**Background**

Crop farmers and spray contractors treat small, wet or steep fields that a tractor can't enter. We sell farm equipment to them from a catalogue and want to add a battery quadcopter drone that sprays row crops. It travels on a pickup and is worked by one person in gloves.

**Goals**

- Carry 10 L of spray and fly for 10 minutes on one pack, at a mean draw of about 3 kW.
- Dose 1 to 4 L/min over a swath of 3 m.
- Hold its height over the crop, sense obstacles ahead and behind, and send video.
- Change tank and pack without tools.
- Sell at about 7,500 euros with one pack, which leaves about 3,500 for making it. Tooling must pay back within three years.

**Constraints**

- Volume: 1,500 a year.
- Rotors turning, it stays within 2.0 m square, so that it can start from a trailer. Packed for the road, it fits 1.2 m square, between a pickup's wheel arches.
- At most 20 kg with its pack and no liquid, for two people to lift.
- It stands by itself on a 5 degree slope while it is being packed.
- It takes the pack our buyers already charge: 12 cells, 44.4 V, 16 Ah, 4.8 kg, 70 x 158 x 218 mm, with a guide slot down each end and a connector facing down under a nose on one long side.
- Outdoor use in dust, rain, sun and water-based crop chemicals.
- Metric standard fasteners and bearings.
- Our works machines, forms sheet, welds and assembles. Regular suppliers cover castings, forgings, plastics, rubber, composites, wood, electronics, wiring and coatings.

## Design

**What the air has to carry**

I budget 17 kg dry. With 10 L that makes 27 kg, and I size for 28, or 7 kg a rotor. To climb and to fight gusts I want twice that: 14 kg, or 137 N, on each motor. That is the load case for everything between propeller and body.

The 2.0 m square sets the propeller. At 30 inches (762 mm), with motors at 475 mm fore and aft and 515 mm to each side, the discs sweep 1,712 x 1,792 mm. Neighbouring tips pass 188 mm apart at the closest. Ideal hover power at 69 N over 0.456 m² is about 540 W, and I allow 700 W at the shaft. A 24-inch propeller would make the drone smaller, but ideal power rises by a quarter, and the 10 minutes are lost.

I expect 85 A with a full tank and 45 A with an empty one. The mean, 65 A at 44.4 V, is 2.9 kW. Three quarters of the pack's 710 Wh then lasts 11 minutes.

**Motors without gears**

Hover takes 700 W at 2,700 rpm, or 2.5 N m. Full lift takes about 5.6 N m at 3,840 rpm. A geared motor would be lighter, but adds a reducer that must live in dust. I buy frameless 125 rpm/V outrunner kits, good for 3.3 N m lasting, and build them into turned 6061 bases and bells. At 0.076 N m/A the peak needs 73 A. The controller's 80 A is too close to that for an estimated torque: the current must be measured at full lift, and a larger controller fitted if it runs higher. The shaft runs in two 6900 bearings. Lift pushes the lower outer ring up against a shoulder in the base, and the upper ring floats on a wave spring.

**Body, tank and pack**

Liquid is the only load that changes, so the tank hangs in the middle. Its centre lies about 35 mm ahead of the rotors' centre, so emptying it shifts the mass centre by only about 13 mm. The pack stands behind it; pump and electronics sit in front.

A stack of carbon plates needs no tools, but every body then pays for routing and spacers. At 1,500 a year and this cost aim I choose two moulded PA6-GF30 frames on two aluminium box beams, 25.4 x 38.1 x 1.6 mm. A motor's lift bends its beam with 137 N x 0.45 m = 62 N m at the rearmost rivet-nut hole, about 35 MPa. Nylon creeps under bolts, so each frame bolt clamps through a steel sleeve.

The tank is rotomoulded HDPE, 3 mm thick, because its tool is cheap. It holds about 5.2 L in the well between the beams and 5.4 L above it. Its floor falls 6 degrees to a self-closing outlet, which a pin in the coupling opens as the tank is seated. Sprung tongues in the two guides hold it down. The pack slides on acetal rails onto a floating connector, under a moulded catch.

**Arms that must cross**

The arms are carbon tubes, 30 x 26 mm. Where the tube leaves its sleeve, 137 N x 0.406 m = 56 N m over 1,155 mm³ gives 48 MPa.

To fit the pickup, the front arms swing back and the rear ones forward along the same side, through 130 degrees. On upright pins they would meet at one height. I lean the pins 15 degrees: a front motor sinks 107 mm and a rear one rises as much. The front arms must therefore be folded first. With the blades turned outward, the tips end about 500 mm from the centre line.

Lift puts 137 N x 0.48 m = 66 N m on the fold. The two polymer bushes sit 36 mm apart, so each carries 1.8 kN, or 23 MPa on 8 x 10 mm, against a rating of 80. A hooked latch 54 mm from the pivot holds the arm open. As the pins lean, lift tries to fold a rear arm with 66 N m x sin 15° = 17 N m, and the motor's reaction adds 5.4 N m, so the latch must hold 415 N. A set screw takes up its play and a thumb screw clamps it for flight. Disc springs on the pivot give 1.8 N m of friction, and a folded arm at rest needs 1.1. On the road a bump above about 1.6 g, gravity included, or a sideways pull of only about 0.1 g would swing a front arm out, so the folded arms need a strap, which isn't in the model yet.

Arm roots, tube ends and motor mounts are die-cast A380, with drafted walls and machining only at bores, threads and working faces. One root casting serves front and rear of a side, turned over, so four corners need two dies.

With both front arms folded, the mass centre moves to about 140 mm behind the middle. A nylon heel on each skid reaches back to 232 mm to catch it.

**Getting the liquid out**

A 3 m boom would need folds of its own. I hang a spinning-disc atomiser under each motor instead, and let the downwash spread the drops. Each rod hangs in a silicone root that yields to knocks; the disc clears the ground by 182 mm.

Each atomiser has a check valve that opens at 0.7 bar and a 1.4 mm orifice, so that the hoses don't drain and tilt hardly shifts the dose at 4 L/min. At 4 L/min an orifice passes 1 L/min and drops about 1.4 bar. The total of 2.1 bar suits a bought pump of 5 L/min and 3.5 bar. A flow meter closes the loop.

**Leads and hoses**

Two 16 mm² leads run side by side from the pack to the distribution board in the front frame. At 85 A they carry 5.3 A/mm². The compass sits low on the front right strut, away from them. Plugs and lugs are wider than their leads, so they pass a window that two rubber halves then shut. Harness and hose run inside each arm. A fold draws 68 mm of each, from loops under the body.

Height radar, two obstacle radars, camera and two-way radio are bought units.

**Assembly and service**

The roots are bonded into the beams first; then frames, battery tray and leg sockets are bolted through. Legs, pump bracket and liquid parts follow. Each arm is built on the bench, with harness and hose drawn through before its pod is closed, then hinged on and given its latch. Boards, covers, tank and pack come next, and propellers last. Four screws from below free each cover, and an arm comes off at its pivot once its leads and hose are free and the bush in the root's neck is out.

**Check against the brief**

- 10 L: the tank holds about 10.6 L to the brim; lifting it is to be tested.
- 10 minutes and 3 kW: to be tested. I expect 11 minutes and 2.9 kW, with little to spare.
- 1 to 4 L/min: pump and pressure suffice; evenness between discs is to be tested, above all at 1 L/min, where an orifice drops only 0.09 bar.
- 3 m swath: to be tested.
- Height, obstacles, video: units fitted, to be tested in flight.
- Tank and pack without tools: met, as the tank pulls off its tongues at about 70 N and the pack's catch bends back by hand.
- One person in gloves: to be tried. The thumb screws' heads are only 16 mm across and 3.5 mm thick, and must grow if gloves can't turn them.
- 2.0 m square: met, 1.79 m at the widest.
- 1.2 m square folded: met, about 1.0 m wide and less in length.
- 20 kg: budget 17 kg, to be weighed.
- 5 degree slope: to be tested, also sideways with tank and pack out. Backward I estimate 10 to 12 degrees.
- The buyers' pack: met, with 3 mm free at each end.
- Dust, rain, sun, chemicals: missed in hot sun, where the rear frame lacks strength in reserve; the rest is to be tested.
- Standard fasteners and bearings: met, with ISO and DIN screws from M3 to M6 and 6900 bearings.
- 1,500 a year: the processes suit it, but that means 6,000 each of turned motor bases, bells and shafts, whose machine hours have still to be worked out.
- Cost and payback: not costed; parts, labour and tooling must be priced before release. The moulded frames, the rotomoulded tank, the shared root castings and a cap threaded on the lathe serve them.

Weak spots: with four rotors, one dead motor brings the drone down. The flight controller therefore holds it below 5 m and 5 m/s, inside a fence that the pilot marks before the flight, and cuts the other three motors within 0.2 s. From 5 m it falls in 1.0 s and flies on 5 m. But the three could be at full lift until they are cut, 411 N on 17 kg, and they have no brake. With about 0.0057 kg m² each, slowed from 3,840 rpm by 5.6 N m, they push on as they run down, as much as in 0.4 s more at full lift. Together that could throw an empty drone 24 m on level ground and 48 m down a slope of 30 degrees, with air drag left out. The fence therefore keeps 30 m clear of people, the pilot among them, and 60 m where they stand downhill. There is no stop button; the pilot disarms by radio, and pulling the pack isolates everything. As that means reaching between the rotors, the flight controller stops them by itself once the drone has stood still for a second after landing, and on the ground whenever the link has failed for a second. Only a new start command turns them again. The rear frame sees an estimated 70 MPa at full thrust, which needs a load test, as do the fold castings. Moist PA6-GF30 breaks at about 110 MPa, and at less in hot sun, so the rear frame's strength is missed: it must first be thickened where that stress peaks, at some cost in weight. Where that is, how thick it must be there and how that fits beside pack and connector have still to be worked out. The nylon blades need an overspeed test.

The model that follows doesn't have the thicker rear frame or the strap for the folded arms yet. Both of these, the fence with its motor cut, and the self-acting motor stop must all be in and proven before the drone is released.

design.py (build123d, millimetres) builds the pieces and their assembly, and ends with product, the parts list, where each made piece names the folder of its shop programs. Its other words: bodies: what moves as one, the first standing still; joins: how the copies of a body hold; joints: a tree, each at 0 in the pose drawn; stops: copies that meet at the end of a range; followers: pushed along until they touch; springs: their two ends; cables: drawn only; order: each copy with the way it comes from, and how far; show: about six seconds of the product at work; limbs: a latch, tab or flap that bends as part of its piece; yearly: how many are made in a year; spec: the ratings, loads, sizes and flows of such a product; drives: what moves each axis; tools: tool points with their payload; balances: it walks, flies, swims or balances. Part 1 of 4:

FILE: design.py
"""Four-rotor crop sprayer: 10 L, 1,400 mm between diagonal motors, 12 cells. The nose points to +x."""

import math
from functools import cache

from build123d import *


# An outline is a list of corners (x, y, radius); a half outline gives those on the left side, from tail to nose.
DRAFT, CAST_DRAFT = 1, 1.5
CLEAR = {3: 3.4, 4: 4.5, 5: 5.5, 6: 6.6}  # clearance holes
TAP_DRILL = {3: 2.5, 4: 3.3, 5: 4.2, 6: 5.0}
WASHER = {3: (3.2, 7, 0.5), 4: (4.3, 9, 0.8), 5: (5.3, 10, 1), 6: (6.4, 12, 1.6)}  # ISO 7089
INSERT = {3: 6, 4: 8}  # lengths of the heat-set inserts

# ---- Layout
MOTOR_X, MOTOR_Y, ARM_Z = 475, 515, 450
ARM_ANGLE, ARM_L = 52.5, 480  # off the nose line; from the fold's face to the shaft
HINGE_X = MOTOR_X - ARM_L * math.cos(math.radians(ARM_ANGLE))
HINGE_Y = MOTOR_Y - ARM_L * math.sin(math.radians(ARM_ANGLE))
CORNERS = [(1, -1), (1, 1), (-1, 1), (-1, -1)]  # arms 1 to 4: front right, front left, rear left, rear right
FOLD_LEAN, FOLD_RANGE = 15, 130  # the pins lean, so that the front arms fold under the rear ones

# ---- Side beams
BEAM_W, BEAM_H, BEAM_WALL, BEAM_END, BEAM_Y = 25.4, 38.1, 1.6, 138, 109
BEAM_BOLT_X = (90, 130)
BEAM_TOP, BEAM_BOTTOM = ARM_Z + BEAM_H / 2, ARM_Z - BEAM_H / 2
ROOT_BOLTS, ROOT_PAD = [(193, 94), (184, 75)], (174, 113)  # the pad bears under the deck's outer wall

# ---- Frames
NOSE = [(162, 68, 6), (136, 98, 5), (136, 119, 5), (208, 119, 10), (230, 104, 20), (262, 93, 14), (287, 52, 18)]
TAIL = [(-259, 62, 18), (-237, 104, 18), (-198, 120, 30), (-146, 120, 5), (-146, 85, 5), (-160, 85, 2)]
FRAME_WALL, DECK_T, RIB_T, DECK_RIB_T = 3, 3.5, 2.2, 3.4
FLOOR_Z, STEP_Z, RIM_Z = 415, 448, 488
DECK_Z = BEAM_TOP + DECK_T
FRONT_EAR = [(80, 85, 3), (110, 85, 6), (136, 60, 6), (164, 60, 1), (164, 72, 1), (148, 96, 1), (148, 125, 4), (80, 125, 5)]
# The front arms' lift presses along the top of the bay's rear wall: a flange from ear to ear and a thicker rim keep it straight
BAY_FLANGE, BAY_RIM = [(146, 66, 0), (164, 66, 0)], [(161, 67.6, 20), (148, 82.6, 0), (146, 88, 0), (163.5, 68, 0)]
REAR_EAR = [(-80, 87, 3), (-80, 125, 5), (-148, 125, 4), (-148, 87, 1)]
ROOT_POCKET = [(120, 64, 3), (212, 64, 6), (212, 100, 6), (246, 144, 3), (120, 144, 3)]
CHIN_X, STERN_X = 258, -228  # beyond these the floor steps up, for the camera and the rear radar
ROOT_BOSS_D, ROOT_BOSS_Z, DECK_BOSS_D, DECK_RIB_Z = 12.5, BEAM_TOP + 13, 16.5, 487
LIMITER_BORE, LIMITER_D, LIMITER_FLANGE, LIMITER_HEAD = 5.8, 9, 11.5, 1  # the frame bolts clamp metal to metal
TOWER_D, TOWER_BORE, TOWER_FLOOR = 13, 8, 2.5
NOSE_SCREWS, TAIL_SCREWS = [(204, 77), (267, 52)], [(-204, 77), (-240, 56)]
DECK_RIBS = [((136, 106), (214, 106)), ((172.5, 63), (172.5, 122)), ((150, 63.8), (206, 63.8)), ((145, 86), (189, 86)), ROOT_BOLTS,
             *[(ROOT_BOLTS[k], end) for k, end in ((0, (193, 122)), (0, (214, 94)), (1, (184, 63)), (1, (155, 75)))]]  # they carry each arm's lift into the walls
FLOOR_RIB_H, FLOOR_RIBS_X, FLOOR_RIBS_Y = 6, (197, 229), (-42, 0, 42)
BOSS_D = {3: 8.5, 4: 10}
ENTRY_Z, ENTRY_SIZE, ENTRY_LIP, ENTRY_SQUEEZE, BAY_VENT_Z = 437.5, (114, 18), 2, 0.2, 458  # plugs and lugs pass the window; two rubber halves then shut it round their leads
MAIN_Y, ARM_LEAD_Y = 8, (26.5, 48.5)  # the battery's leads, and the harnesses of the front and the rear arms
LEAD_HOLES, GROMMET_HOLE, GROMMET_SQUEEZE = [(236, -74), (236, 74)], 18, 0.5  # for the leads of pump, valve, camera, radars and compass
GROMMET_WAYS = [(3.5, 3.5, 4), (-3.5, 3.5, 3), (-3.5, -3.5, 3), (3.5, -3.5, 3)]  # x, y and the lead's diameter
AERIAL, AERIAL_D, AERIAL_L = (265, 68), 10, 70  # under the chin, on both sides
SHELF, SHELF_Z = (-210, -163.4, 48), 470  # x0, x1 and half width of the step that carries socket and catch
DRAINS, DRAIN_D = [(-219, 0), (-222, 80), (-222, -80)], 6

# ---- Covers
COVER_WALL, SEAL_T, SEAL_GAP, SEAL_W = 2.2, 2, 1.4, 3.2
NOSE_FOOT = [(120, 119, 5), *NOSE[3:]]
NOSE_TOP = [(121, 67, 5), (200, 67, 14), (218, 60, 24), (240, 50, 16), (254, 28, 16)]
NOSE_NOTCH = [(100, 135, 5), (136, 135, 5), (136, 98, 8), (162, 68, 6)]
TAIL_FOOT = [*TAIL[:3], (-130, 120, 5)]
TAIL_TOP = [(-232, 44, 16), (-218, 70, 16), (-194, 80, 26), (-131, 80, 5)]
TAIL_NOTCH = [(-199, 41, 6), (-166, 46, 6), (-163, 95, 4), (-146, 96, 7), (-146, 135, 5), (-110, 135, 5)]
NOSE_H, TAIL_H = 42, 36
CROWN = [(0, 0), (0.012, 0.17), (0.045, 0.34), (0.13, 0.52), (0.3, 0.69), (0.6, 0.86), (1, 1)]  # share of the way in, and of the height
SPINE, SPINE_H, SPINE_SLOPE = [(140, 27, 4), (222, 27, 12), (246, 16, 8)], 2, 55
COVER_BOSS_D, COVER_GATE = 7.6, (170, 24, 1.2)  # the gate's distance from the middle, its width and its depth

# ---- Tank
TANK = [(-75, 21, 5), (-84, 31, 14), (-84, 76, 18), (-66, 94, 14), (-50, 120, 20), (100, 120, 24), (160, 68, 22)]
TANK_WELL = [(-62, 80, 22), (100, 80, 20), (124, 54, 20)]  # the part that hangs between the beams
GROOVE_DEPTH = 12
TANK_GROOVE = [(-17, 0, 11), (-15, GROOVE_DEPTH, 3), (15, GROOVE_DEPTH, 3), (17, 0, 11)]  # along it from the guide's middle, depth and radius
BEAD_Z, BEAD_H, BEAD_W = 422, 3, 24  # across each groove's floor, for the guide's detent
GRIP_X, GRIP_L, GRIP_Y, GRIP_Z = 24, 88, 93, 511  # a pocket for four fingers under each shoulder
TANK_WALL, TANK_DRAFT, TANK_WELL_DRAFT, TANK_EDGE = 3, 2.5, 0.75, 9
SHOULDER_Z, WELL_TOP, TANK_PART_Z, TANK_TOP, SUMP_Z, SUMP_SLOPE = 484, 500, 520, 603, 272, 6
BAND, BAND_H, BAND_SLOPE = [(-58, 29, 8), (84, 29, 8), (104, 18, 8)], 2.5, 60
FILLER, FILLER_D, FILLER_BORE, FILLER_HOLE, FILLER_FLANGE, FILLER_H = (12, 71), 68, 60, 64, 71, 19
OUTLET_X, OUTLET_D, OUTLET_BORE, OUTLET_HOLE, OUTLET_FLANGE, OUTLET_H = 92, 32, 21, 25, 40, 16
NECK_PITCH, NECK_FLANGE_T = 3, 2.5  # both threaded necks are spin-welded in
CAP_D, CAP_WALL, CAP_H, CAP_RIBS, CAP_GRIPS, CAP_TAB, VENT_D, VENT_NOSE = 76, 2.6, 20, 4, 12, 44, 12, 3
AIR_WAYS, AIR_HOLE_D, AIR_HOLE_R, AIR_SLOT, UMBRELLA_D, UMBRELLA_LIFT = 4, 2.5, 3.2, (3, 1.5), 11, 0.8  # the cap's valve lets in air as fast as the pump draws
CAP_RELIEF_D, CAP_RELIEF = FILLER_D + 0.4, 5  # the thread's run-out
GASKET_D, GASKET_BORE, GASKET_T, GASKET_SEAT, GASKET_SQUEEZE = FILLER_D - NECK_PITCH, 55, 2, 1.4, 0.4
STRAINER_SEAT, STRAINER_LEDGE = 3, 1.6  # the strainer hangs below the neck's end, on which the gasket seals
CAP_Z = TANK_TOP + FILLER_H + GASKET_T - GASKET_SQUEEZE  # under the cap's top
GUIDE_X, GUIDE_L, GUIDE_IN, GUIDE_SKIRT, GUIDE_WALL, GUIDE_SCREWS = 12, 110, 81, 36, 2.6, (-35, 35)
GUIDE_KEY = (14, 10.5)  # the keys' offset and height; they stand 0.5 off the groove's flanks
TONGUE_W, TONGUE_T, TONGUE_ROOT, TONGUE_BITE, TONGUE_RANGE = 18, 2.8, 6, 2.2, 4.5  # the two detents let the tank go at about 70 N
PROBE_L, PLUNGER_D, PLUNGER_BORE, PLUNGER_LIFT, COUPLING_DEPTH = 35, 12, 9, 6, 8  # shut, the plunger ends inside the probe, so a tank that is set down stays shut
OPENER_D, OPENER_TOP = 11.4, 3  # a hollow pin in the coupling pushes the outlet open
RIVET_NUT_D, RIVET_NUT_L, RIVET_NUT_FLANGE, RIVET_NUT_HEAD = 6, 10, 9, 0.8  # M4

# ---- Battery and its bay
BATTERY_X, BATTERY_L, BATTERY_W, BATTERY_Z, BATTERY_TOP = -122, 70, 158, 327, 545
BATTERY_NOSE_X, BATTERY_NOSE_W, BATTERY_NOSE_Z, LEDGE_Z = -184, 60, 497, 528
HANDLE_X, HANDLE_W, HANDLE_L, HANDLE_H, GAUGE_X = -129, 14, 132, 30, -149
TRAY_T, TRAY_BEND, TRAY_IN, TRAY_X, TRAY_FLANGE = 1.9, 2, 82, (-156, -83), (-138, 119)
TRAY_SLOT, TRAY_SLOT_X, TRAY_SLOT_Y, TRAY_WINDOW = (34, 8), (-140, -120, -100), (-48, 0, 48), (16, 90, 385)
TRAY_WINDOW_X, TRAY_NOTCH_Z = (-141, -103), 462
TIE_X, TIE_Z, TIE_W, TIE_T, MAIN_LEAD_D = -89, 365, 3.6, 1.2, 9  # a cable tie takes the weight of the battery's leads
PAD_T, PAD_RIM = 3, 8
PAD, PAD_WINDOW = ([(s * (BATTERY_L / 2 - rim), BATTERY_W / 2 - rim, 4) for s in (-1, 1)] for rim in (2, 2 + PAD_RIM))
TRAY_Z = BATTERY_Z - PAD_T  # upper face of its floor
RAIL_W, RAIL_T, RAIL_Z, RAIL_SCREW_Z, RAIL_PLAY = 12, 8, (335, 468), (346, 445), 0.5
RAIL_LEAD, RAIL_TAPER, RAIL_BEVEL = 3, 15, 60  # their tops find the pack's slots from anywhere in the bay
CATCH_W, CATCH_T, CATCH_ARM, CATCH_HOOK, CATCH_TOP, CATCH_FOOT, CATCH_RANGE = 56, 3, 2.7, 2.5, 544, 20, 5
CATCH_X = BATTERY_NOSE_X - 1.5  # the face toward the battery
CATCH_SCREWS = [(-198, -18), (-198, 18)]
SOCKET_X, LINK_BOARD, LINK_Z, LINK_SCREW_Y, LINK_LEAD_Y = -174, (20, 94), 475, 42.5, 29.5  # the connector board
POTTING_Y, POTTING_T, POTTING_RIM, BUS_Y = 37.5, 3.5, 0.8, (-9, -3)  # all its copper lies in the potting, with the ends of both data leads
JOINT_H, LINK_PAD_D, PRECHARGE = 1.2, 12, (9.5, (11.6, 5.8, 2.8))  # the solder joints, and the pre-charge resistor's y and size
SOCKET_FLOAT, SOCKET_SINK = 1.5, 3  # the pack's room round the socket, and for sinking into its pad
BOARD_T, BLADE_PINS, BLADE_PIN_D, LINK_LEAD_D = 2, [(x, y) for y in (20, 15.5) for x in (0, -4.5, 4.5)], 2.7, 6.2

# ---- Folds
SLEEVE_D, SLEEVE_L, TUBE_SEAT, WAY_D, MOUTH_R = 38, 74, 13, 25, 1.5  # the arm's plug passes the way; harness and hose bend over its rounded mouths
EDGE_BUSH = (22.9, 6, 1)  # diameter, length and wall
PIVOT_Y, PIVOT_D, PIVOT_L, PIVOT_THREAD = 29, 8, 60, 11  # ISO 7379 shoulder screw; it carries the arm's bending, 66 N m at full thrust
EAR_R, EAR_OUT, EAR_RUN, FORK_Y, FORK_END = 9.5, 30, 26, 19.3, 22.5
KNUCKLE_R, KNUCKLE_H, KNUCKLE_CORE, KNUCKLE_FACE, STOP_L = 9.3, 22, 13.5, 20.5, 14
BUSH_D, BUSH_L, BUSH_FLANGE, BUSH_FLANGE_T = 10, 10, 15, 1
PIVOT_SHIM, PIVOT_SHIM_D = 0.5, 14  # DIN 988, 0.3 to 0.7 as the fork needs
EAR_IN = KNUCKLE_H + BUSH_FLANGE_T + PIVOT_SHIM
# Two disc springs press a sleeve through one ear onto the knuckle. Three quarters of a turn of the nut give 780 N and 1.8 N m of friction; a folded arm needs 1.1.
THRUST_L, PIVOT_WASHER, DISC_SPRING, DISC_CONE, DISC_SQUEEZE = 7, (6.1, 12, 1), (6.2, 18, 0.8), 0.5, 0.75
DISC_H = DISC_SPRING[2] + DISC_CONE * (1 - DISC_SQUEEZE)
FOLD_GAP, STOP_Y, STOP_TAP = 0.8, -16.5, 7.5  # the open arm meets only a set screw, which takes up the latch's play
HEAD_L, NECK_D, NECK_L, ROOT_WEB, PLUG_WEB, ROOT_WEB_H = 13, 30, 40, 6.5, 8.8, 16.3
KNUCKLE_WEB, KNUCKLE_WEB_H, KNUCKLE_KEEL, KEEL_L = (17.5, 26, 31), 14, 28, 34  # a web from the plug, flared and deeper behind the knuckle's lugs
WEB_CORE, WEB_CORE_X = (20.5, 24, -19, 6), -19  # cored where it meets the head
PLUG_PLAY, PLUG_GLUE, PLUG_COAT, PLUG_FIN, PLUG_LEAD, PIN_PRESS, LATCH_PLAY = 0.3, 0.25, 0.08, 3, 1.5, 0.02, 0.15
LATCH_Y, LATCH_X, PIN_X, PIN_D, PIN_L, LUG_H, LUG_Y = -25, 54, -6.5, 4, 16, 4.5, -29.5
LATCH_T, LATCH_BEND, LATCH_IN, LATCH_WEB_Y, LATCH_TIP, LATCH_TAIL, LATCH_RANGE = 1.9, 1.9, 5, -31.2, -17.5, 86, 5
HOOK_REACH, HOOK_ROOM = 3, 0.3  # past the pin's middle, and between pin and throat
POST_X, POST_TOP, POST_TAP, POST_STOCK = 26, 6, 9.5, 0.4  # the shut latch lies on a post, with or without its pin
LOCK_L, LOCK_HEAD, LOCK_HOLE, LOCK_HOLE_X, LOCK_TURNS = 10, (16, 3.5), 5.2, POST_X - 0.4, 5  # DIN 653; it clamps the latch on the post for flight
SPRING_X, SPRING_D, SPRING_WIRE, SPRING_COILS, SPRING_FREE, SPRING_SEAT_Y = 64, 6, 1, 5, 13, -20.5
TUBE_D, TUBE_BORE, TUBE_GLUE, TUBE_END = 30, 26, 0.1, -40
TUBE_SCREW_X, TUBE_BOSS, TUBE_HOLE = 36, 23.2, 4.1  # the screws end in the tube's wall, and leave its bore smooth

# ---- Motor pods; x from the shaft, z from the arm's axis
POD = [(-46, 26, 9), (-20, 51, 16), (22, 51, 16), (49, 22, 16)]
POD_H, POD_WALL, POD_DECK, POD_DRAFT = 20, 2.8, 3.5, 4
CLAMP_X, CLAMP_W, CLAMP_WALL, CLAMP_EAR, CLAMP_GAP, CAP_EAR = (-70, -47), 58, 3.5, 9, 2.5, 7.5
CLAMP_SCREWS = [(x, y) for x in (-64, -53) for y in (-23, 23)]
CLAMP_STOP_X, CLAMP_STOP_Y, CLAMP_STOP_W, CLAMP_DRAW = (-66, -50), 27.5, 2.4, 0.2  # the screws draw the cap's two stops onto the mount, which limits the squeeze on the tube
POD_SCREWS, M3_DEPTH = [(x, y) for x in (-12, 12) for y in (-44, 44)], 7.5
POD_CUP, POD_CUP_H, POD_CUP_DRAFT, POD_COVER_T = [(-43.5, 22, 12), (-22, 38, 18), (22, 38, 18), (44, 18, 18)], 36, 12, 2.2
HOSE_HOLE_X, HOSE_HOLE_D, LEAD_D = -18, 9.5, 5
KEY_SCREW_X = -54  # a screw ends in the tube's wall, and stands the motor upright
ESC_X, ESC_SIZE, ESC_LEAD_END, ESC_SCREWS = 14, (58, 44, 17), 14, [(-9, 0), (37, 0)]
PHASE_HOLE_X, PHASE_HOLE_D, PHASE_LEAD_D = -30, 12.5, 4.5  # three 12 AWG silicone leads
LAMP_D, LAMP_BORE, LAMP_T, LAMP_R, LAMP_LUG, LAMP_STOCK, LAMP_ROOM = 46.5, 31, 1.6, 19.4, 7, 0.7, 1.5
LENS_D, LENS_TIP_D, LENS_L, LENS_WALL = 51, 38, 24, 1.8
BOOT_X, BOOT_D, BOOT_L, BOOT_FLANGE, BOOT_FLANGE_T, BOOT_SCREW_Y, BOOT_NECK = 4, 23, 42, (26, 42), 4, 16.5, 14
ROD_D, ROD_WALL, ROD_L, ROD_BOLT, BOOT_GRIP = 15.875, 1.2, 160, 12, 0.4
ATOMISER_D, ATOMISER_L, ATOMISER_INLET_X, ATOMISER_SOCKET_D, DISC_D = 46, 50, -22, 24, 52
INLET_Z, DRIP_VALVE_L, DRIP_VALVE_D, ORIFICE_D, HOSE_GRIP = (-4, 8), 46, 15, 1.4, 12  # each nozzle has a check valve and an orifice of its own

# ---- Motors; z from the pod's deck
MOTOR_D, MOTOR_H, MOTOR_PCD, MOTOR_SCREW_ANGLES = 90, 33.25, 68, (60, 120, 240, 300)
BASE_D, BASE_T, BASE_TUBE_D, BASE_STEP_D, BASE_WAIST_D, BASE_VENT_D, BASE_VENT_R = 80, 5.5, 28, 32, 19.5, 15, -PHASE_HOLE_X
BEARING_BORE, BEARING_D, BEARING_W, BEARING_Z = 10, 22, 6, (6, 21)  # 6900
BEARING_SEAT, JOURNAL_D = BEARING_D + 0.02, BEARING_BORE + 0.005  # G7 and k5; the lower outer ring is bonded, the upper one floats on a wave spring
WAVE_SPRING, INNER_SPACER = (16.4, 21.8, 1.5), (10.1, 13, BEARING_Z[1] - BEARING_Z[0] - BEARING_W)
SHAFT_END = BEARING_Z[0] + 0.5  # short of the lower ring's face, so that its screw clamps both inner rings and their spacer
STATOR_D, STATOR_Z, STATOR_H, SLOTS, END_TURNS = 80, 10, 15, 36, 2.6
RING_Z, RING_BORE, MAGNET_BORE, POLES = 8, 86, 81, 42
BELL_Z, BELL_RIM, BOSS_TOP, HUB_BOSS_D, BELL_VENTS, BELL_VENT_D, BELL_VENT_R = 28.75, 1.5, 41, 34, 8, 12.5, 31
SHAFT_SEAT_D, SHAFT_PRESS, SHAFT_HEAD_D, SHAFT_HEAD_H, SHAFT_TAP = 12, 0.04, 15, 2.5, 11

# ---- Propellers, 30 x 9.5 inch
PROP_D, BLADE_PIVOT, BLADE_RANGE, HUB_PCD = 762, 30, 113, 24
HUB_T, HUB_R, HUB_END_R, SPACER_D, SPACER_BORE = 3.04, 18, 12, 31.75, 15
EYE_R, EYE_T, EYE_BORE, BLADE_BUSH_D, SHIM_D, SHIM_T, LAND = 13, 6, 8.2, 8, 22, 0.5, 0.8
HUB_GAP = EYE_T + 2 * SHIM_T
BLADE_BUSH_L = HUB_GAP - 0.3  # shorter than the gap, so that the locknut sets the blade's friction
# from the pivot: leading edge, chord, thickness, pitch angle, camber; a pair lifts 14 kg at 3,840 rpm
BLADE = [(6, 10.5, 21, 5.4, 0, 0), (20, 11.5, 23, 5.4, 0, 0), (45, 16.5, 37, 5, 11.5, 0.01), (80, 23, 61, 4.5, 19.5, 0.035), (120, 25, 69, 4.1, 15.5, 0.05),
         (180, 23, 65, 3.6, 11.5, 0.055), (250, 18, 53, 2.9, 8.5, 0.055), (310, 12, 40, 2.3, 7, 0.05), (338, 6, 29, 1.9, 6.5, 0.045), (PROP_D / 2 - BLADE_PIVOT, -3, 14, 1.5, 6.5, 0.03)]

LEG_D, LEG_WALL, LEG_BEND, LEG_SPLAY, LEG_KNEE, SKID_X = 19.05, 1.5, 50, 7.5, 85, 230
LEG_X = sum(BEAM_BOLT_X) / 2
FOOT_D, FOOT_L, FOOT_X = 28, 70, 118
# A heel carries each skid back under the mass of the folded front arms, and is low enough for their nozzles to pass
HEEL_X, HEEL_BOLT_X, HEEL_TOP, HEEL_DEPTH, HEEL_R, HEEL_TIP, HEEL_PLAY = (-240, -104), (-150, -114), 8, 13.5, 10, 8, 0.1
LEG_DROP = (BEAM_BOTTOM - FOOT_D / 2) / math.cos(math.radians(LEG_SPLAY))
LEG_RAKE = math.degrees(math.atan2(SKID_X - LEG_X, LEG_DROP - LEG_KNEE))
COMPASS_RISE, COMPASS_SIZE = 85, (26, 40, 12)  # up the front right strut from the skid, far from the heavy currents
SOCKET_D, SOCKET_L, SOCKET_FLANGE, SOCKET_T, SOCKET_FLOOR, SOCKET_BOLT, SOCKET_STOCK, SOCKET_DRAFT = 27.5, 48, (56, 32), 4.5, 4, 34, 0.4, 0.6
CROSSBAR_DROP, TEE_WALL, TEE_L, TEE_REACH, TEE_EAR, TEE_GAP = 260, 3, 56, 40, 4.5, 0.4
TEE_SCREWS = [(-16, -18), (-20.5, 18), (18, 2)]
TEE_FLANGE = [(-36, -11, 2), (-19, -26, 5), (8, -22, 4), (26, 2, 6), (4, 24, 4), (-25, 25, 5), (-36, 11, 2)]
RADAR_SCREW_Y, FRONT_RADAR_Y, RADAR_ACCESS = 15, 32, 7.5  # the screws' heads pass the crossbar's near wall and clamp its far one

# ---- Liquid system
BRACKET_T, BRACKET_BEND, BRACKET_W, BRACKET_X, BRACKET_Z = 3.04, 3.2, 80, (70, 140, 252), 226
SPRUE_X, SPRUE_ROOM = FLOOR_RIBS_X[0], 14  # a hole clears the front frame's sprue
PUMP_X, PUMP_SIZE = 213, (76, 123, 52)
PUMP_SCREWS = [(PUMP_X + x, y) for x in (-31, 31) for y in (-34, 34)]
METER_Z, VALVE_Z, UNIT_SCREW_Y, VALVE_PORTS, COUPLING_D, PROBE_D = 262, 312, 18, (-24, -8, 8, 24), 24, 16
MAIN_HOSE_D, MAIN_BORE, HOSE_D, HOSE_BORE, HARNESS_D, ELBOW_DROP = 12, 10, 8, 6, 10, 35

# ---- Flight electronics
PDB_X, PDB_SIZE, PDB_Z = 210, (82, 120), 430
PDB_SCREWS = [(PDB_X + x, s * y) for x, y in ((-35, 37.5), (35, 23)) for s in (-1, 1)]
ARM_SOCKETS = [(233, sy * ARM_LEAD_Y[sx < 0]) for sx, sy in CORNERS]  # between their pins
AUX_SOCKETS = [(246, -50), (246, 50)]
TERMINALS, TERMINAL_W, TERMINAL_H = [(211, -MAIN_Y), (194, MAIN_Y)], 13, 8  # minus and plus, staggered so that their lugs can't meet
TERMINAL_PINS, TERMINAL_PIN_D = [(2.54 * i, 2.54 * j) for i in (0, -1, 1, -2, 2) for j in (0, -1, 1, -2, 2)], 1.5
LUG_T, LUG_D, LUG_L = 1.5, 8, 24  # for 16 mm2
STANDOFF_L, STUD_L, PLATE_T, PLATE_X, PLATE_W = 30, 7, 1.52, (169, 279), 84
PLATE_Z = PDB_Z + BOARD_T + STANDOFF_L
ANTENNA_X, ANTENNA_D, ANTENNA_POST_Y = 229, 50, 30
CONTROLLER, POWER_MODULE, RECEIVER = (201, (42, 62, 17)), (263, (28, 52, 13)), (235.5, (24, 36, 16))  # x and size
XT90, XT30, XT30_HOOD = (20.8, 10.3, 27), (10.2, 5.2, 11), 25
XT90_BACK, XT90_NOSE, XT90_GRIP = 2.5, 10, 18.5  # behind the pins; the plug's length inside and outside the socket
XT90_PINS, XT30_PINS = (10.9, 3.8), (5, 2.7)  # pitch and hole
CAMERA_X, CAMERA_SIZE, CAMERA_LAMP_Y, SENSOR_SCREW_Y = 275, (27, 68, 27), 21, 16


# ---------------------------------------------------------------- sketches and features

def both(half):
    """The whole outline, from its left half."""
    return [(x, -y, r) for x, y, r in half] + half[::-1]


def sides(points):
    """The points, each with its mirror image on the right side."""
    return [(x, s * y) for x, y in points for s in (1, -1)]


def flipped(corners, sx=1, sy=1):
    return [(sx * x, sy * y, r) for x, y, r in corners]


def turns(corners):
    """Each corner, anticlockwise, with the directions in which the outline comes and goes."""
    if sum(a[0] * b[1] - a[1] * b[0] for a, b in zip(corners, corners[1:] + corners[:1])) < 0:
        corners = corners[::-1]
    at = [Vector(x, y) for x, y, _ in corners]
    return [(p, (p - at[k - 1]).normalized(), (at[(k + 1) % len(at)] - p).normalized(), corners[k][2]) for k, p in enumerate(at)]


def inset(corners, by):
    """The outline moved inward, or outward if by is negative."""
    moved = []
    for p, come, go, r in turns(corners):
        q = p + Vector(-come.Y - go.Y, come.X + go.X) * (by / (1 + come.dot(go)))
        moved.append((q.X, q.Y, r and max(r - math.copysign(1, come.cross(go).Z) * by, 1.5)))
    return moved


def outline(corners):
    """The face inside an outline."""
    arcs = []
    for p, come, go, r in turns(corners):
        run = r * math.tan(math.radians(come.get_angle(go)) / 2)
        arcs.append((p - come * run, p + (go - come).normalized() * (math.hypot(r, run) - r), p + go * run, r))
    edges = []
    for (a, mid, b, r), following in zip(arcs, arcs[1:] + arcs[:1]):
        edges += ([Edge.make_three_point_arc(a, mid, b)] if r else []) + [Edge.make_line(b, following[0])]
    return Face(Wire(edges))


def oblong(x0, x1, y0, y1, r=0):
    return outline([(x0, y0, r), (x1, y0, r), (x1, y1, r), (x0, y1, r)])


def discs(points, d):
    return [Pos(x, y) * Face(Wire.make_circle(d / 2)) for x, y in points]


def strips(lines, width):
    """A strip along each line, for ribs and webs."""
    out = []
    for a, b in lines:
        a, b = Vector(*a), Vector(*b)
        n = Vector(a.Y - b.Y, b.X - a.X).normalized() * (width / 2)
        out.append(outline([(p.X, p.Y, 0) for p in (a - n, b - n, b + n, a + n)]))
    return out


def polar(r, angles):
    return [(r * math.cos(math.radians(a)), r * math.sin(math.radians(a))) for a in angles]


def around(count, start=0):
    return [start + k * 360 / count for k in range(count)]


def pad(faces, z0, z1, draft=0, mode=Mode.ADD, plane=Plane.XY):
    """Extrudes from z0, where the faces are true to size, to z1; they narrow by the draft on the way."""
    faces, over = faces if isinstance(faces, list) else [faces], Rot(180 * (z1 < z0), 0, 0)
    prisms = [extrude(f if z1 > z0 else -f.mirror(Plane.XZ), amount=abs(z1 - z0), taper=draft, mode=Mode.PRIVATE) for f in faces]
    return add([plane.offset(z0).location * over * p.solid() for p in prisms], mode=mode)


def pocket(faces, z0, z1, draft=0, plane=Plane.XY):
    return pad(faces, z0, z1, draft, Mode.SUBTRACT, plane)


def parted(faces, below, above, draft, mode=Mode.ADD, at=0):
    """Extrudes both ways from the parting line, with draft."""
    with BuildPart(mode=Mode.PRIVATE) as two:
        pad(faces, at, above, draft)
        pad(faces, at, below, draft)
    return add(two.part, mode=mode)


def spun(profile, mode=Mode.ADD, plane=Plane.XY):
    """Revolves a profile of (radius, height), or (radius, height, corner radius), about the plane's z."""
    face = plane * (Plane.XZ * outline([(*p, 0)[:3] for p in profile]))
    return revolve(face, Axis(plane.origin, plane.z_dir), mode=mode)


def on(x=0, y=0, z=0):
    return Plane.XY.shift_origin((x, y, 0)).offset(z)


def drilled(d, depth, plane, bore=None, deeper=2, point=140):
    """A blind hole against the plane's z: d to the depth, then the bore to a drill's point."""
    r = (bore or d) / 2
    step = [(d / 2, -depth), (r, -depth)] if bore else []
    end = -depth - deeper * bool(bore)
    spun([(0, 0), (d / 2, 0), *step, (r, end), (0, end - r * math.tan(math.radians(90 - point / 2)))], Mode.SUBTRACT, plane)


def insert_seats(points, m, z, way):
    """Blind seats for heat-set inserts in the face at z, going up (1) or down (-1)."""
    pocket(discs(points, m + 1), z, z + way * (INSERT[m] + 1))


def level(part, z):
    """The edges that lie at that height."""
    return [e for e in part.edges() if abs(e.bounding_box().min.Z - z) < 0.01 and abs(e.bounding_box().max.Z - z) < 0.01]


ORIGIN = [(0, 0)]
ACROSS = Plane(origin=(0, 0, 0), x_dir=(0, 0, 1), z_dir=(0, 1, 0))  # sketch (z, x), extrude along y; Plane.YZ extrudes along x


# ---------------------------------------------------------------- frames and covers

def root_pockets(end, grown=0):
    return [outline(inset(flipped(ROOT_POCKET, end, s), -grown)) for s in (1, -1)]


def floor_step(end, grown=0):
    x = CHIN_X if end > 0 else STERN_X
    return oblong(*sorted((x - end * grown, x + end * 60)), -130, 130)


def shelf(grown=0):
    """Its front is one with the frame's wall."""
    return outline(both([(SHELF[0] - grown, SHELF[2] + grown, 4 + grown), (SHELF[1] + grown * 0.7, SHELF[2] + grown, 1.2)]))


def towers(screws):
    """Each cover screw, with the height of the underside from which it is reached."""
    return [(spot, BEAM_TOP if abs(spot[0]) < ROOT_POCKET[1][0] else STEP_Z) for spot in sides(screws)]


def frame_shell(half, ear, end, screws):
    """A ribbed tub, with a deck at each side under which a root and a beam are bolted. end: 1 for the front, -1 for the rear."""
    bolts = sides([(end * x, y) for x, y in ROOT_BOLTS])
    with BuildPart() as shell:
        parted(outline(both(half)), FLOOR_Z, RIM_Z, DRAFT, at=DECK_Z)
        fillet(level(shell.part, FLOOR_Z), 1.5)
        pocket(root_pockets(end), FLOOR_Z - 1, BEAM_TOP, DRAFT)
        pocket(floor_step(end), FLOOR_Z - 1, STEP_Z, DRAFT)
        pad([outline(flipped(ear, 1, s)) for s in (1, -1)], DECK_Z, BEAM_TOP, DRAFT)
        with BuildPart(mode=Mode.SUBTRACT):  # the room inside, less all that stands in it
            pad(outline(inset(both(half), FRAME_WALL)), RIM_Z, FLOOR_Z + FRAME_WALL, DRAFT)
            pocket(root_pockets(end, FRAME_WALL), FLOOR_Z - 1, DECK_Z, DRAFT)
            pocket(floor_step(end, FRAME_WALL), FLOOR_Z - 1, STEP_Z + FRAME_WALL, DRAFT)
            pocket(strips([[(end * x, s * y) for x, y in rib] for rib in DECK_RIBS for s in (1, -1)], DECK_RIB_T), DECK_Z, DECK_RIB_Z, DRAFT)
            pocket(discs(bolts, DECK_BOSS_D), DECK_Z, DECK_RIB_Z, DRAFT)
            for spot, z in towers(screws):
                pocket(discs([spot], TOWER_D), z + FRAME_WALL, RIM_Z + 1, DRAFT)
        for spot, z in towers(screws):
            pocket(discs([spot], TOWER_BORE), z, RIM_Z - TOWER_FLOOR, DRAFT)
        pocket(discs(sides(screws), CLEAR[3]), RIM_Z - TOWER_FLOOR, RIM_Z)
        pocket(discs(bolts, LIMITER_FLANGE + 0.7), DECK_RIB_Z, ROOT_BOSS_Z, DRAFT)
        pocket(discs(bolts, LIMITER_D), ROOT_BOSS_Z, BEAM_TOP)
        pocket(discs(sides([(end * x, BEAM_Y) for x in BEAM_BOLT_X]), LIMITER_D), DECK_Z, BEAM_TOP)
    return shell.part


BAY_Z = FLOOR_Z + FRAME_WALL
BAY_X = NOSE[0][0]
CAMERA_SCREWS = sides([(CAMERA_X - 2, SENSOR_SCREW_Y)])
RADAR_SCREWS = sides([(STERN_X - 13, SENSOR_SCREW_Y)])
LINK_SCREWS = sides([(SOCKET_X, LINK_SCREW_Y)])


def bay_openings():
    """In the bay's rear wall: the window for the heavy leads, and the vent's hole."""
    w, h = ENTRY_SIZE
    return [oblong(-w / 2, w / 2, ENTRY_Z - h / 2, ENTRY_Z + h / 2, 3), *discs([(0, BAY_VENT_Z)], VENT_D)]


def entry_ways():
    """Each a little under its lead."""
    return [face for y, d in ((MAIN_Y, MAIN_LEAD_D), *((y, HARNESS_D) for y in ARM_LEAD_Y)) for face in discs([(y, 0), (-y, 0)], d - 2 * ENTRY_SQUEEZE)]


def make_front_frame():
    with BuildPart() as frame:
        add(frame_shell(NOSE, FRONT_EAR, 1, NOSE_SCREWS))
        pad(outline(both(BAY_FLANGE)), DECK_Z, BEAM_TOP, DRAFT)
        pad(outline(both(BAY_RIM)), DECK_Z, RIM_Z, DRAFT)
        seats = sides([(x, BEAM_Y) for x in BEAM_BOLT_X])
        pad(discs(seats, LIMITER_FLANGE + 2.5), DECK_Z, DECK_Z + TRAY_T, DRAFT)  # as high as the tray at the rear, for bolts and limiters of one length
        pocket(discs(seats, LIMITER_D), DECK_Z + TRAY_T, DECK_Z)
        half = ROOT_POCKET[0][1] - FRAME_WALL / 2
        ribs = [((x, -half), (x, half)) for x in FLOOR_RIBS_X] + [((BAY_X + 2.5, y), (CHIN_X - 1.5, y)) for y in FLOOR_RIBS_Y]
        pad(strips(ribs, RIB_T), BAY_Z, BAY_Z + FLOOR_RIB_H, DRAFT)
        pad(discs(PDB_SCREWS, BOSS_D[3]), BAY_Z, PDB_Z, DRAFT)
        insert_seats(PDB_SCREWS, 3, PDB_Z, -1)
        pocket(discs(PDB_SCREWS, 3.9), PDB_Z, BAY_Z, 0.6)
        pad(discs(PUMP_SCREWS, BOSS_D[4]), BAY_Z, FLOOR_Z + INSERT[4] + 3.5, DRAFT)
        insert_seats(PUMP_SCREWS, 4, FLOOR_Z, 1)
        pocket(discs(CAMERA_SCREWS, CLEAR[3]), STEP_Z, STEP_Z + FRAME_WALL)
        pocket(discs(LEAD_HOLES, GROMMET_HOLE), BAY_Z, FLOOR_Z, DRAFT)
        pocket(discs(sides([AERIAL]), CLEAR[6]), STEP_Z, STEP_Z + FRAME_WALL)
        pocket(bay_openings(), BAY_X, BAY_X + 4.5, DRAFT, Plane.YZ)
    return frame.part


def make_cable_entry():
    """Half of the seal in the bay's window. z = 0 where the halves meet, x = 0 in the middle of the wall."""
    (w, h), wall = ENTRY_SIZE, FRAME_WALL / 2 + 0.15
    with BuildPart() as half:
        for grown, x0, x1 in ((ENTRY_SQUEEZE, -wall, wall), (ENTRY_LIP, wall, wall + ENTRY_LIP), (ENTRY_LIP, -wall - ENTRY_LIP, -wall)):
            y, z = w / 2 + grown, h / 2 + grown
            pad(outline([(-y, 0, 0), (y, 0, 0), (y, z, 3 + grown), (-y, z, 3 + grown)]), x0, x1, plane=Plane.YZ)
        pocket(entry_ways(), -2 * FRAME_WALL, 2 * FRAME_WALL, plane=Plane.YZ)
    return half.part


def make_rear_frame():
    with BuildPart() as frame:
        add(frame_shell(TAIL, REAR_EAR, -1, TAIL_SCREWS))
        pad(shelf(FRAME_WALL), BAY_Z, SHELF_Z, DRAFT)
        pocket(shelf(), FLOOR_Z, SHELF_Z - FRAME_WALL, DRAFT)
        pad(discs(LINK_SCREWS, BOSS_D[3]), SHELF_Z, LINK_Z, DRAFT)
        pad(discs(LINK_SCREWS, BOSS_D[3] - 1), SHELF_Z - FRAME_WALL, LINK_Z - INSERT[3] - 3, DRAFT)
        pad(discs(CATCH_SCREWS, BOSS_D[3]), SHELF_Z - FRAME_WALL, SHELF_Z - INSERT[3] - 3, DRAFT)
        insert_seats(LINK_SCREWS, 3, LINK_Z, -1)
        insert_seats(CATCH_SCREWS, 3, SHELF_Z, -1)
        pocket(oblong(SOCKET_X - 6, SOCKET_X + 6, -LINK_LEAD_Y - 6, LINK_LEAD_Y + 6, 5), SHELF_Z, SHELF_Z - FRAME_WALL, DRAFT)
        pocket(discs(RADAR_SCREWS, CLEAR[3]), STEP_Z, STEP_Z + FRAME_WALL)
        pocket(discs(DRAINS, DRAIN_D), BAY_Z, FLOOR_Z, DRAFT)
    return frame.part


def crown(foot, top, height, wall=0):
    """A dome on the outline foot that rises to the flat top; with a wall, the room under it."""
    run, sections = foot[0][1] - top[0][1], []
    for k, (way, rise) in enumerate(CROWN):
        a, b = CROWN[max(k - 1, 0)], CROWN[min(k + 1, len(CROWN) - 1)]
        slope = math.atan2((b[0] - a[0]) * run, (b[1] - a[1]) * height) * (k > 0)
        half = [tuple(u + (v - u) * way for u, v in zip(p, q)) for p, q in zip(foot, top)]
        sections.append(Pos(0, 0, rise * height - wall * math.sin(slope)) * outline(inset(both(half), wall * math.cos(slope))))
    return sections


def cover_shell(foot, top, notch, height, screws, spine=None):
    above = height + 5
    notch = inset(both(notch), -above * math.tan(math.radians(2 * DRAFT)))
    with BuildPart() as cover:
        loft(crown(foot, top, height))
        if spine:
            pad(outline(both(spine)), height, height + SPINE_H, SPINE_SLOPE)
        pocket(outline(notch), above, -1, 2 * DRAFT)
        with BuildPart(mode=Mode.SUBTRACT):
            loft(crown(foot, top, height, COVER_WALL))
            if spine:
                pad(outline(inset(both(spine), 1)), height - COVER_WALL - 0.5, height + SPINE_H - COVER_WALL, SPINE_SLOPE)
            pocket(outline(inset(notch, -COVER_WALL)), above, -1, 2 * DRAFT)
            with BuildPart(mode=Mode.SUBTRACT):  # hollow posts
                pad(discs(sides(screws), COVER_BOSS_D + 1), height, -1, 0.6)
                pocket(discs(sides(screws), 3.95), -1, height, 0.6)
        x, rim, (_, wide, deep) = math.copysign(COVER_GATE[0], screws[0][0]), max(y for _, y, _ in foot), COVER_GATE
        pad(oblong(x - wide / 2 - 1, x + wide / 2 + 1, rim - 1.5, rim + 0.2), 0, deep + 0.4, 0.6)  # the gate's land
        pad(discs(sides(screws), COVER_BOSS_D), 0, -SEAL_GAP)
        insert_seats(sides(screws), 3, -SEAL_GAP, 1)
    return cover.part


def make_nose_cover():
    return cover_shell(NOSE_FOOT, NOSE_TOP, NOSE_NOTCH, NOSE_H, NOSE_SCREWS, SPINE)


def make_tail_cover():
    return cover_shell(TAIL_FOOT, TAIL_TOP, TAIL_NOTCH, TAIL_H, TAIL_SCREWS)


def make_cover_seal():
    with BuildPart() as seal:
        pad(outline(both(NOSE)), 0, SEAL_T)
        pocket(outline(inset(both(NOSE), SEAL_W)), 0, SEAL_T)
    return seal.part


def make_side_beam():
    with BuildPart() as beam:
        Box(2 * BEAM_END, BEAM_W, BEAM_H)
        Box(2 * BEAM_END, BEAM_W - 2 * BEAM_WALL, BEAM_H - 2 * BEAM_WALL, mode=Mode.SUBTRACT)
        pocket(discs([(s * x, 0) for x in BEAM_BOLT_X for s in (1, -1)], CLEAR[5]), -BEAM_H / 2, BEAM_H / 2)
        pocket(discs([(GUIDE_X + x, 0) for x in GUIDE_SCREWS], RIVET_NUT_D), BEAM_H / 2, 0)
    return beam.part


# ---------------------------------------------------------------- tank

BEAD_Y = TANK_WELL[0][1] - GROOVE_DEPTH - (WELL_TOP - BEAD_Z) * math.tan(math.radians(TANK_WELL_DRAFT)) + BEAD_H  # its crest


def tank_beads(wall):
    """Steep above, where the detents hold them, and gentle below. They leave the mould as the tank shrinks."""
    low, y, z, half = BEAD_H + 1, BEAD_Y - 1.1 * wall, BEAD_Z - wall / 6, BEAD_W / 2 - wall
    with BuildPart(mode=Mode.PRIVATE) as beads:
        section = [(y - low, z + low, 0), (y - low, z - 1 - 2 * low, 0), (y, z - 1, 0), (y, z, 0)]
        pad([outline(flipped(section, s)) for s in (1, -1)], GUIDE_X - half, GUIDE_X + half, plane=Plane.YZ)
    return beads.part


def tank_grips(wall):
    with BuildPart(mode=Mode.PRIVATE) as grips:
        plan = [(GRIP_X + s * GRIP_L / 2, y, 10) for s, y in ((-1, GRIP_Y), (1, GRIP_Y), (1, 150), (-1, 150))]
        pad([outline(inset(flipped(plan, 1, s), -wall)) for s in (1, -1)], SHOULDER_Z - 1, GRIP_Z + wall, TANK_DRAFT)
        fillet(level(grips.part, GRIP_Z + wall), 3 + wall)
    return grips.part


def tank_well(wall):
    """The lower part, whose floor falls toward the outlet."""
    slope, half = math.tan(math.radians(SUMP_SLOPE)), [*TANK_WELL[:1], *[(GUIDE_X + x, TANK_WELL[0][1] - deep, r) for x, deep, r in TANK_GROOVE], *TANK_WELL[1:]]
    with BuildPart(mode=Mode.PRIVATE) as well:
        pad(outline(inset(both(half), wall)), WELL_TOP, SUMP_Z - 2, TANK_WELL_DRAFT)
        knee, back, front, low = OUTLET_X - OUTLET_D / 2 - 12, TANK_WELL[0][0] - 10, TANK_WELL[-1][0] + 10, SUMP_Z + wall
        pocket(outline([(low, front, 0), (low, knee, 80), (low + (knee - back) * slope, back, 0), (SUMP_Z - 5, back, 0), (SUMP_Z - 5, front, 0)]), -90, 90, plane=ACROSS)
        floor = [f for f in well.faces() if f.normal_at().Z < -0.9]
        fillet([e for f in floor for e in f.edges() if sum(e in g.edges() for g in floor) == 1], TANK_EDGE - 2 - wall)
    return well.part


def tank_body(wall=0):
    """The tank's outside as moulded, still shut; with a wall, the room in it."""
    with BuildPart(mode=Mode.PRIVATE) as body:
        parted(outline(inset(both(TANK), wall)), SHOULDER_Z + wall, TANK_TOP - wall, TANK_DRAFT, at=TANK_PART_Z)
        fillet(level(body.part, TANK_TOP - wall), TANK_EDGE - wall)
        fillet(level(body.part, SHOULDER_Z + wall), TANK_EDGE - 3 - wall)
        add(tank_grips(wall), mode=Mode.SUBTRACT)
        fillet([e for e in body.edges(Select.NEW)], 6 - wall)
        pad(outline(inset(both(BAND), wall / 4)), TANK_TOP - wall, TANK_TOP + BAND_H - wall, BAND_SLOPE)
        add(tank_well(wall))
        if wall:
            shoulder = [f for f in body.faces().filter_by(Plane.XY) if abs(f.center().Z - SHOULDER_Z - wall) < 0.01][0]
            fillet(shoulder.inner_wires()[0].edges(), wall)
        add(tank_beads(wall))
    return body.part


def make_tank():
    with BuildPart() as tank:
        add(tank_body())
        add(tank_body(TANK_WALL), mode=Mode.SUBTRACT)
        pocket(discs([FILLER], FILLER_HOLE), TANK_TOP, TANK_TOP - 2 * TANK_WALL)
        pocket(discs([(OUTLET_X, 0)], OUTLET_HOLE), SUMP_Z, SUMP_Z + 2 * TANK_WALL)
    return tank.part


def tank_cap_moulding():
    """z = 0 under its top, where the gasket lies."""
    low = CAP_WALL - CAP_H
    with BuildPart() as cap:
        pad(discs(ORIGIN, CAP_D), low, CAP_WALL, DRAFT)
        fillet(level(cap.part, CAP_WALL), 2)
        pad(strips([(polar(CAP_D / 2 - 2, [a])[0], polar(CAP_D / 2 + 1.8, [a])[0]) for a in around(CAP_GRIPS, 15)], 3), low, -0.5, DRAFT)
        pad(strips([(polar(VENT_D, [a])[0], polar(CAP_D / 2 - 4, [a])[0]) for a in around(CAP_RIBS)], 2.2), CAP_WALL, CAP_WALL + 2, 5)
        pad(oblong(CAP_D / 2 - 2, CAP_TAB, -4.5, 4.5, 2), low, low + CAP_WALL)  # a thumb tab, with an eye for the owner's lanyard
        pocket(discs([(CAP_TAB - 3, 0)], 3), low, low + CAP_WALL)
        pocket(discs(ORIGIN, FILLER_D - NECK_PITCH + 0.2), low, 0, 0.52)
        pocket(discs(ORIGIN, VENT_D), 0, CAP_WALL)
    return cap.part


def make_tank_cap():
    with BuildPart() as cap:
        add(tank_cap_moulding())
        pocket(discs(ORIGIN, FILLER_D), -GASKET_SEAT, CAP_WALL - CAP_H)
        pocket(discs(ORIGIN, CAP_RELIEF_D), -GASKET_SEAT, -GASKET_SEAT - CAP_RELIEF)
    return cap.part


def ring(bore, d, t, z=0):
    with BuildPart() as part:
        pad(discs(ORIGIN, d), z, z + t)
        pocket(discs(ORIGIN, bore), z, z + t)
    return part.part


def make_cap_gasket():
    return ring(GASKET_BORE, GASKET_D, GASKET_T)


TONGUE_Y, NOSE_Y, NOSE_Z = GUIDE_IN - GUIDE_KEY[1] + 0.5 - BEAM_Y, BEAD_Y - TONGUE_BITE - BEAM_Y, BEAD_Z + TONGUE_BITE + 0.4 - BEAM_TOP
NOSE_REACH = TONGUE_Y + 1 - NOSE_Y
TONGUE_NOSE = [(NOSE_Y, NOSE_Z, 0), (TONGUE_Y + 1, NOSE_Z - NOSE_REACH, 0), (TONGUE_Y + 1, NOSE_Z + 1 + 2 * NOSE_REACH, 0), (NOSE_Y, NOSE_Z + 1, 0)]
TONGUE_END = NOSE_Z - NOSE_REACH - 0.5


def make_tank_guide():
    """Sits on a beam, carries the tank's shoulder, keys its groove, holds its bead down and covers the cables. y = 0 on the beam's middle, z = 0 on its top."""
    top, inner, outer, half = SHOULDER_Z - BEAM_TOP, GUIDE_IN - BEAM_Y, BEAM_W / 2, GUIDE_L / 2
    screws = [(x, 0) for x in GUIDE_SCREWS]
    with BuildPart() as guide:
        pad(oblong(-half, half, inner, outer, 4), 0, top, DRAFT)
        fillet(level(guide.part, top), 1.5)
        with BuildPart(mode=Mode.SUBTRACT):
            pad(oblong(GUIDE_WALL - half, half - GUIDE_WALL, inner + GUIDE_WALL + 0.6, outer - GUIDE_WALL, 1.5), 0, top - GUIDE_WALL, DRAFT)
            pocket(discs(screws, 13.5), top, -1, DRAFT)
        pad(oblong(4 - half, half - 4, inner, inner + GUIDE_WALL + 0.6), 0, -GUIDE_SKIRT, DRAFT)
        parted(strips([((x, inner + 2), (x, inner - GUIDE_KEY[1])) for x in (-GUIDE_KEY[0], GUIDE_KEY[0])], GUIDE_WALL), 6 - GUIDE_SKIRT, top - 6, DRAFT)
        parted(oblong(-GUIDE_KEY[0], GUIDE_KEY[0], TONGUE_Y - 0.1, TONGUE_Y + TONGUE_T + 0.1), -TONGUE_ROOT, top - 7, DRAFT)
        pad(oblong(-TONGUE_W / 2, TONGUE_W / 2, TONGUE_Y, TONGUE_Y + TONGUE_T), 0, TONGUE_END, 0.52)
        pad(outline(TONGUE_NOSE), 1 - TONGUE_W / 2, TONGUE_W / 2 - 1, plane=Plane.YZ)
        pocket(discs(screws, 9), top, RIVET_NUT_HEAD + GUIDE_WALL, DRAFT)
        pocket(discs(screws, RIVET_NUT_FLANGE + 0.8), 0, RIVET_NUT_HEAD)
        pocket(discs(screws, CLEAR[4]), 0, RIVET_NUT_HEAD + GUIDE_WALL)
    return guide.part


# ---------------------------------------------------------------- sheet metal

def bent(path, t, r):
    """The section of a sheet t thick along a path of its middle line, bent with the inside radius r."""
    at, walls = [Vector(*p) for p in path], ([], [])
    for k, p in enumerate(at):
        come, go = (p - at[k - 1] if k else at[1] - p).normalized(), (at[k + 1] - p if k < len(at) - 1 else p - at[k - 1]).normalized()
        left, bend = Vector(-come.Y - go.Y, come.X + go.X) * (t / 2 / (1 + come.dot(go))), come.cross(go).Z
        for wall, s in zip(walls, (1, -1)):
            wall.append(((p + left * s).X, (p + left * s).Y, abs(bend) > 1e-6 and r + t * (bend * s < 0)))
    return outline(walls[0] + walls[1][::-1])


TRAY_HALF = [(TRAY_IN + TRAY_T / 2, TRAY_Z - TRAY_T / 2), (TRAY_IN + TRAY_T / 2, DECK_Z + TRAY_T / 2), (TRAY_FLANGE[1], DECK_Z + TRAY_T / 2)]
TIE_REACH = MAIN_LEAD_D + 0.5 + TIE_T
TRAY_PATH = [(-y, z) for y, z in TRAY_HALF[::-1]] + TRAY_HALF

def make_battery_tray():
    with BuildPart() as tray:
        pad(bent(TRAY_PATH, TRAY_T, TRAY_BEND), *TRAY_X, plane=Plane.YZ)
        pocket(oblong(TRAY_X[0], TRAY_FLANGE[0], -130, 130), TRAY_NOTCH_Z, RIM_Z)
        pocket([oblong(x - TRAY_SLOT[1] / 2, x + TRAY_SLOT[1] / 2, y - TRAY_SLOT[0] / 2, y + TRAY_SLOT[0] / 2, 3) for x in TRAY_SLOT_X for y in TRAY_SLOT_Y], TRAY_Z, TRAY_Z - TRAY_T)
        w, h, z = TRAY_WINDOW
        pocket([oblong(z - h / 2, z + h / 2, x - w / 2, x + w / 2, 5) for x in TRAY_WINDOW_X], -90, 90, plane=ACROSS)
        pocket(discs([(z, BATTERY_X) for z in RAIL_SCREW_Z], CLEAR[3]), -90, 90, plane=ACROSS)
        pocket([oblong(z - 1.2, z + 1.2, TIE_X - 2.4, TIE_X + 2.4, 0.5) for z in (TIE_Z - TIE_REACH, TIE_Z + TIE_REACH)], 0, 90, plane=ACROSS)
        pocket(discs(sides([(-x, BEAM_Y) for x in BEAM_BOLT_X]), LIMITER_D + 0.7), DECK_Z, RIM_Z)
    return tray.part


def make_battery_pad():
    with BuildPart() as foam:
        pad(outline(both(PAD)), 0, PAD_T)
        pocket(outline(both(PAD_WINDOW)), 0, PAD_T)
    return foam.part


def make_battery_rail():
    """Upright, with a lead-in on three faces; y = 0 on the tray's side."""
    (low, top), half = RAIL_Z, RAIL_W / 2
    with BuildPart() as rail:
        pad(outline(both([(low, half, 0), (top - RAIL_TAPER, half, 0), (top, half - RAIL_LEAD, 0)])), -RAIL_T, 0, plane=ACROSS)
        pocket(outline([(0, top, 0), (-RAIL_T, top, 0), (-RAIL_T, top - RAIL_T * math.tan(math.radians(RAIL_BEVEL)), 0)]), -half, half, plane=Plane.YZ)
        pocket(discs([(z, 0) for z in RAIL_SCREW_Z], 3), -RAIL_T, 0, plane=ACROSS)
    return rail.part


def make_battery_catch():
    """A springy arm on a foot; its hook lies over the battery's ledge. x = 0 on its face, z = 0 on the shelf."""
    hook, top, half = LEDGE_Z + 0.2 - SHELF_Z, CATCH_TOP - SHELF_Z, CATCH_W / 2
    reach = CATCH_X - BATTERY_NOSE_X
    with BuildPart() as catch:
        pad(oblong(-CATCH_FOOT, 0, -half, half, 1), 0, CATCH_T, DRAFT)
        pad(oblong(-CATCH_ARM - 0.1, -0.1, 1.5 - half, half - 1.5), CATCH_T, top, 0.52)
        with BuildPart():
            pad(oblong(-2, CATCH_HOOK - reach, -half / 2, half / 2), hook, hook + 12, DRAFT)
            pocket(outline([(hook + 1, CATCH_HOOK - reach, 0), (hook + 12, -1.5, 0), (hook + 13, -1.5, 0), (hook + 13, 9, 0), (hook + 1, 9, 0)]), -half, half, plane=ACROSS)
        pocket(discs([(x - CATCH_X, y) for x, y in CATCH_SCREWS], CLEAR[3]), 0, CATCH_T)
    return catch.part


UNIT_SCREWS = [(y, z) for z in (METER_Z, VALVE_Z) for y in (-UNIT_SCREW_Y, UNIT_SCREW_Y)]

BRACKET_PATH = [(z - BRACKET_T / 2, x) for z, x in ((BRACKET_Z, BRACKET_X[0]), (BRACKET_Z, BRACKET_X[1] + BRACKET_T / 2), (FLOOR_Z, BRACKET_X[1] + BRACKET_T / 2), (FLOOR_Z, BRACKET_X[2]))]


def make_pump_bracket():
    web, half = BRACKET_X[1], BRACKET_W / 2
    with BuildPart() as bracket:
        pad(bent(BRACKET_PATH, BRACKET_T, BRACKET_BEND), -half, half, plane=ACROSS)
        pocket(discs(PUMP_SCREWS, CLEAR[4]) + discs([(SPRUE_X, 0)], SPRUE_ROOM), FLOOR_Z, FLOOR_Z - BRACKET_T)
        pocket(discs([(OUTLET_X, 0)], COUPLING_D + 0.5), BRACKET_Z, BRACKET_Z - BRACKET_T)
        pocket(discs(UNIT_SCREWS, CLEAR[4]), web, web + BRACKET_T, plane=Plane.YZ)
    return bracket.part


ANTENNA_POSTS = sides([(ANTENNA_X, ANTENNA_POST_Y)])


def make_electronics_plate():
    with BuildPart() as plate:
        pad(oblong(*PLATE_X, -PLATE_W / 2, PLATE_W / 2, 4), 0, PLATE_T)
        pocket(discs(PDB_SCREWS + ANTENNA_POSTS, CLEAR[3]), 0, PLATE_T)
    return plate.part


def make_antenna_tray():
    with BuildPart() as tray:
        pad([*discs(ORIGIN, ANTENNA_D), oblong(-5, 5, -ANTENNA_POST_Y - 5, ANTENNA_POST_Y + 5, 4)], 0, PLATE_T)
        pocket(discs(sides([(0, ANTENNA_POST_Y)]), CLEAR[3]), 0, PLATE_T)
    return tray.part


def make_distribution_board():
    with BuildPart() as board:
        pad(oblong(-PDB_SIZE[0] / 2, PDB_SIZE[0] / 2, -PDB_SIZE[1] / 2, PDB_SIZE[1] / 2, 4), 0, BOARD_T)
        pocket(discs([(x - PDB_X, y) for x, y in PDB_SCREWS], 3.2), 0, BOARD_T)
        for sockets, (pitch, bore) in ((ARM_SOCKETS, XT90_PINS), (AUX_SOCKETS, XT30_PINS)):
            pocket(discs([(x - PDB_X, y + s * pitch / 2) for x, y in sockets for s in (1, -1)], bore), 0, BOARD_T)
        pocket(discs([(x - PDB_X + u, y + v) for x, y in TERMINALS for u, v in TERMINAL_PINS], TERMINAL_PIN_D), 0, BOARD_T)
    return board.part


def make_connector_board():
    with BuildPart() as board:
        pad(oblong(-LINK_BOARD[0] / 2, LINK_BOARD[0] / 2, -LINK_BOARD[1] / 2, LINK_BOARD[1] / 2, 2), 0, BOARD_T)
        pocket(discs(sides([(0, LINK_SCREW_Y)]), 3.2) + discs(sides(BLADE_PINS), BLADE_PIN_D) + discs(sides([(0, LINK_LEAD_Y)]), LINK_LEAD_D), 0, BOARD_T)
    return board.part


# ---------------------------------------------------------------- landing gear

SPLAYED = Plane(Rot(LEG_SPLAY, 0, 0))  # the left leg's plane is its XZ
LEG_HALF = [(LEG_X, -SOCKET_FLOOR - SOCKET_T), (LEG_X, -LEG_KNEE), (SKID_X, -LEG_DROP)]
LEG_PATH = [(-x, z) for x, z in LEG_HALF] + LEG_HALF[::-1]
COMPASS_SEAT = Pos(SKID_X, 0, -LEG_DROP) * Rot(0, -LEG_RAKE, 0) * Pos(0, 0, COMPASS_RISE)  # in a leg; its z runs up the strut


def leg_socket_moulding():
    """z = 0 under the beam; the leg leans out toward +y."""
    x, y = SOCKET_FLANGE[0] / 2, SOCKET_FLANGE[1] / 2
    with BuildPart() as socket:
        pad(oblong(-x, x, -y, y, 6), 4, -12, SOCKET_DRAFT, plane=SPLAYED)
        pad(oblong(-40, 40, -40, 40), 0, -SOCKET_T, mode=Mode.INTERSECT)
        with BuildPart():
            pad(discs(ORIGIN, SOCKET_D), 4, -SOCKET_L, SOCKET_DRAFT, plane=SPLAYED)
            pad(discs(ORIGIN, 60), 0, -80, mode=Mode.INTERSECT)
        pocket(discs(ORIGIN, LEG_D - SOCKET_STOCK), -SOCKET_L, LEG_PATH[0][1], SOCKET_DRAFT, SPLAYED)
        pocket(discs(ORIGIN, LEG_D + 1.6), -SOCKET_L, 2.5 - SOCKET_L, 30, SPLAYED)  # lead-in
        pocket(discs(ORIGIN, LEG_D - 3), LEG_PATH[0][1], 5, SOCKET_DRAFT, SPLAYED)
    return socket.part


SOCKET_MOUTH = SPLAYED.location * Pos(0, 0, -SOCKET_L) * Rot(180, 0, 0)
SOCKET_PIN = SPLAYED.location * Pos(0, 0, -SOCKET_BOLT) * Rot(-90, 0, 0)  # its z runs outward through socket and leg
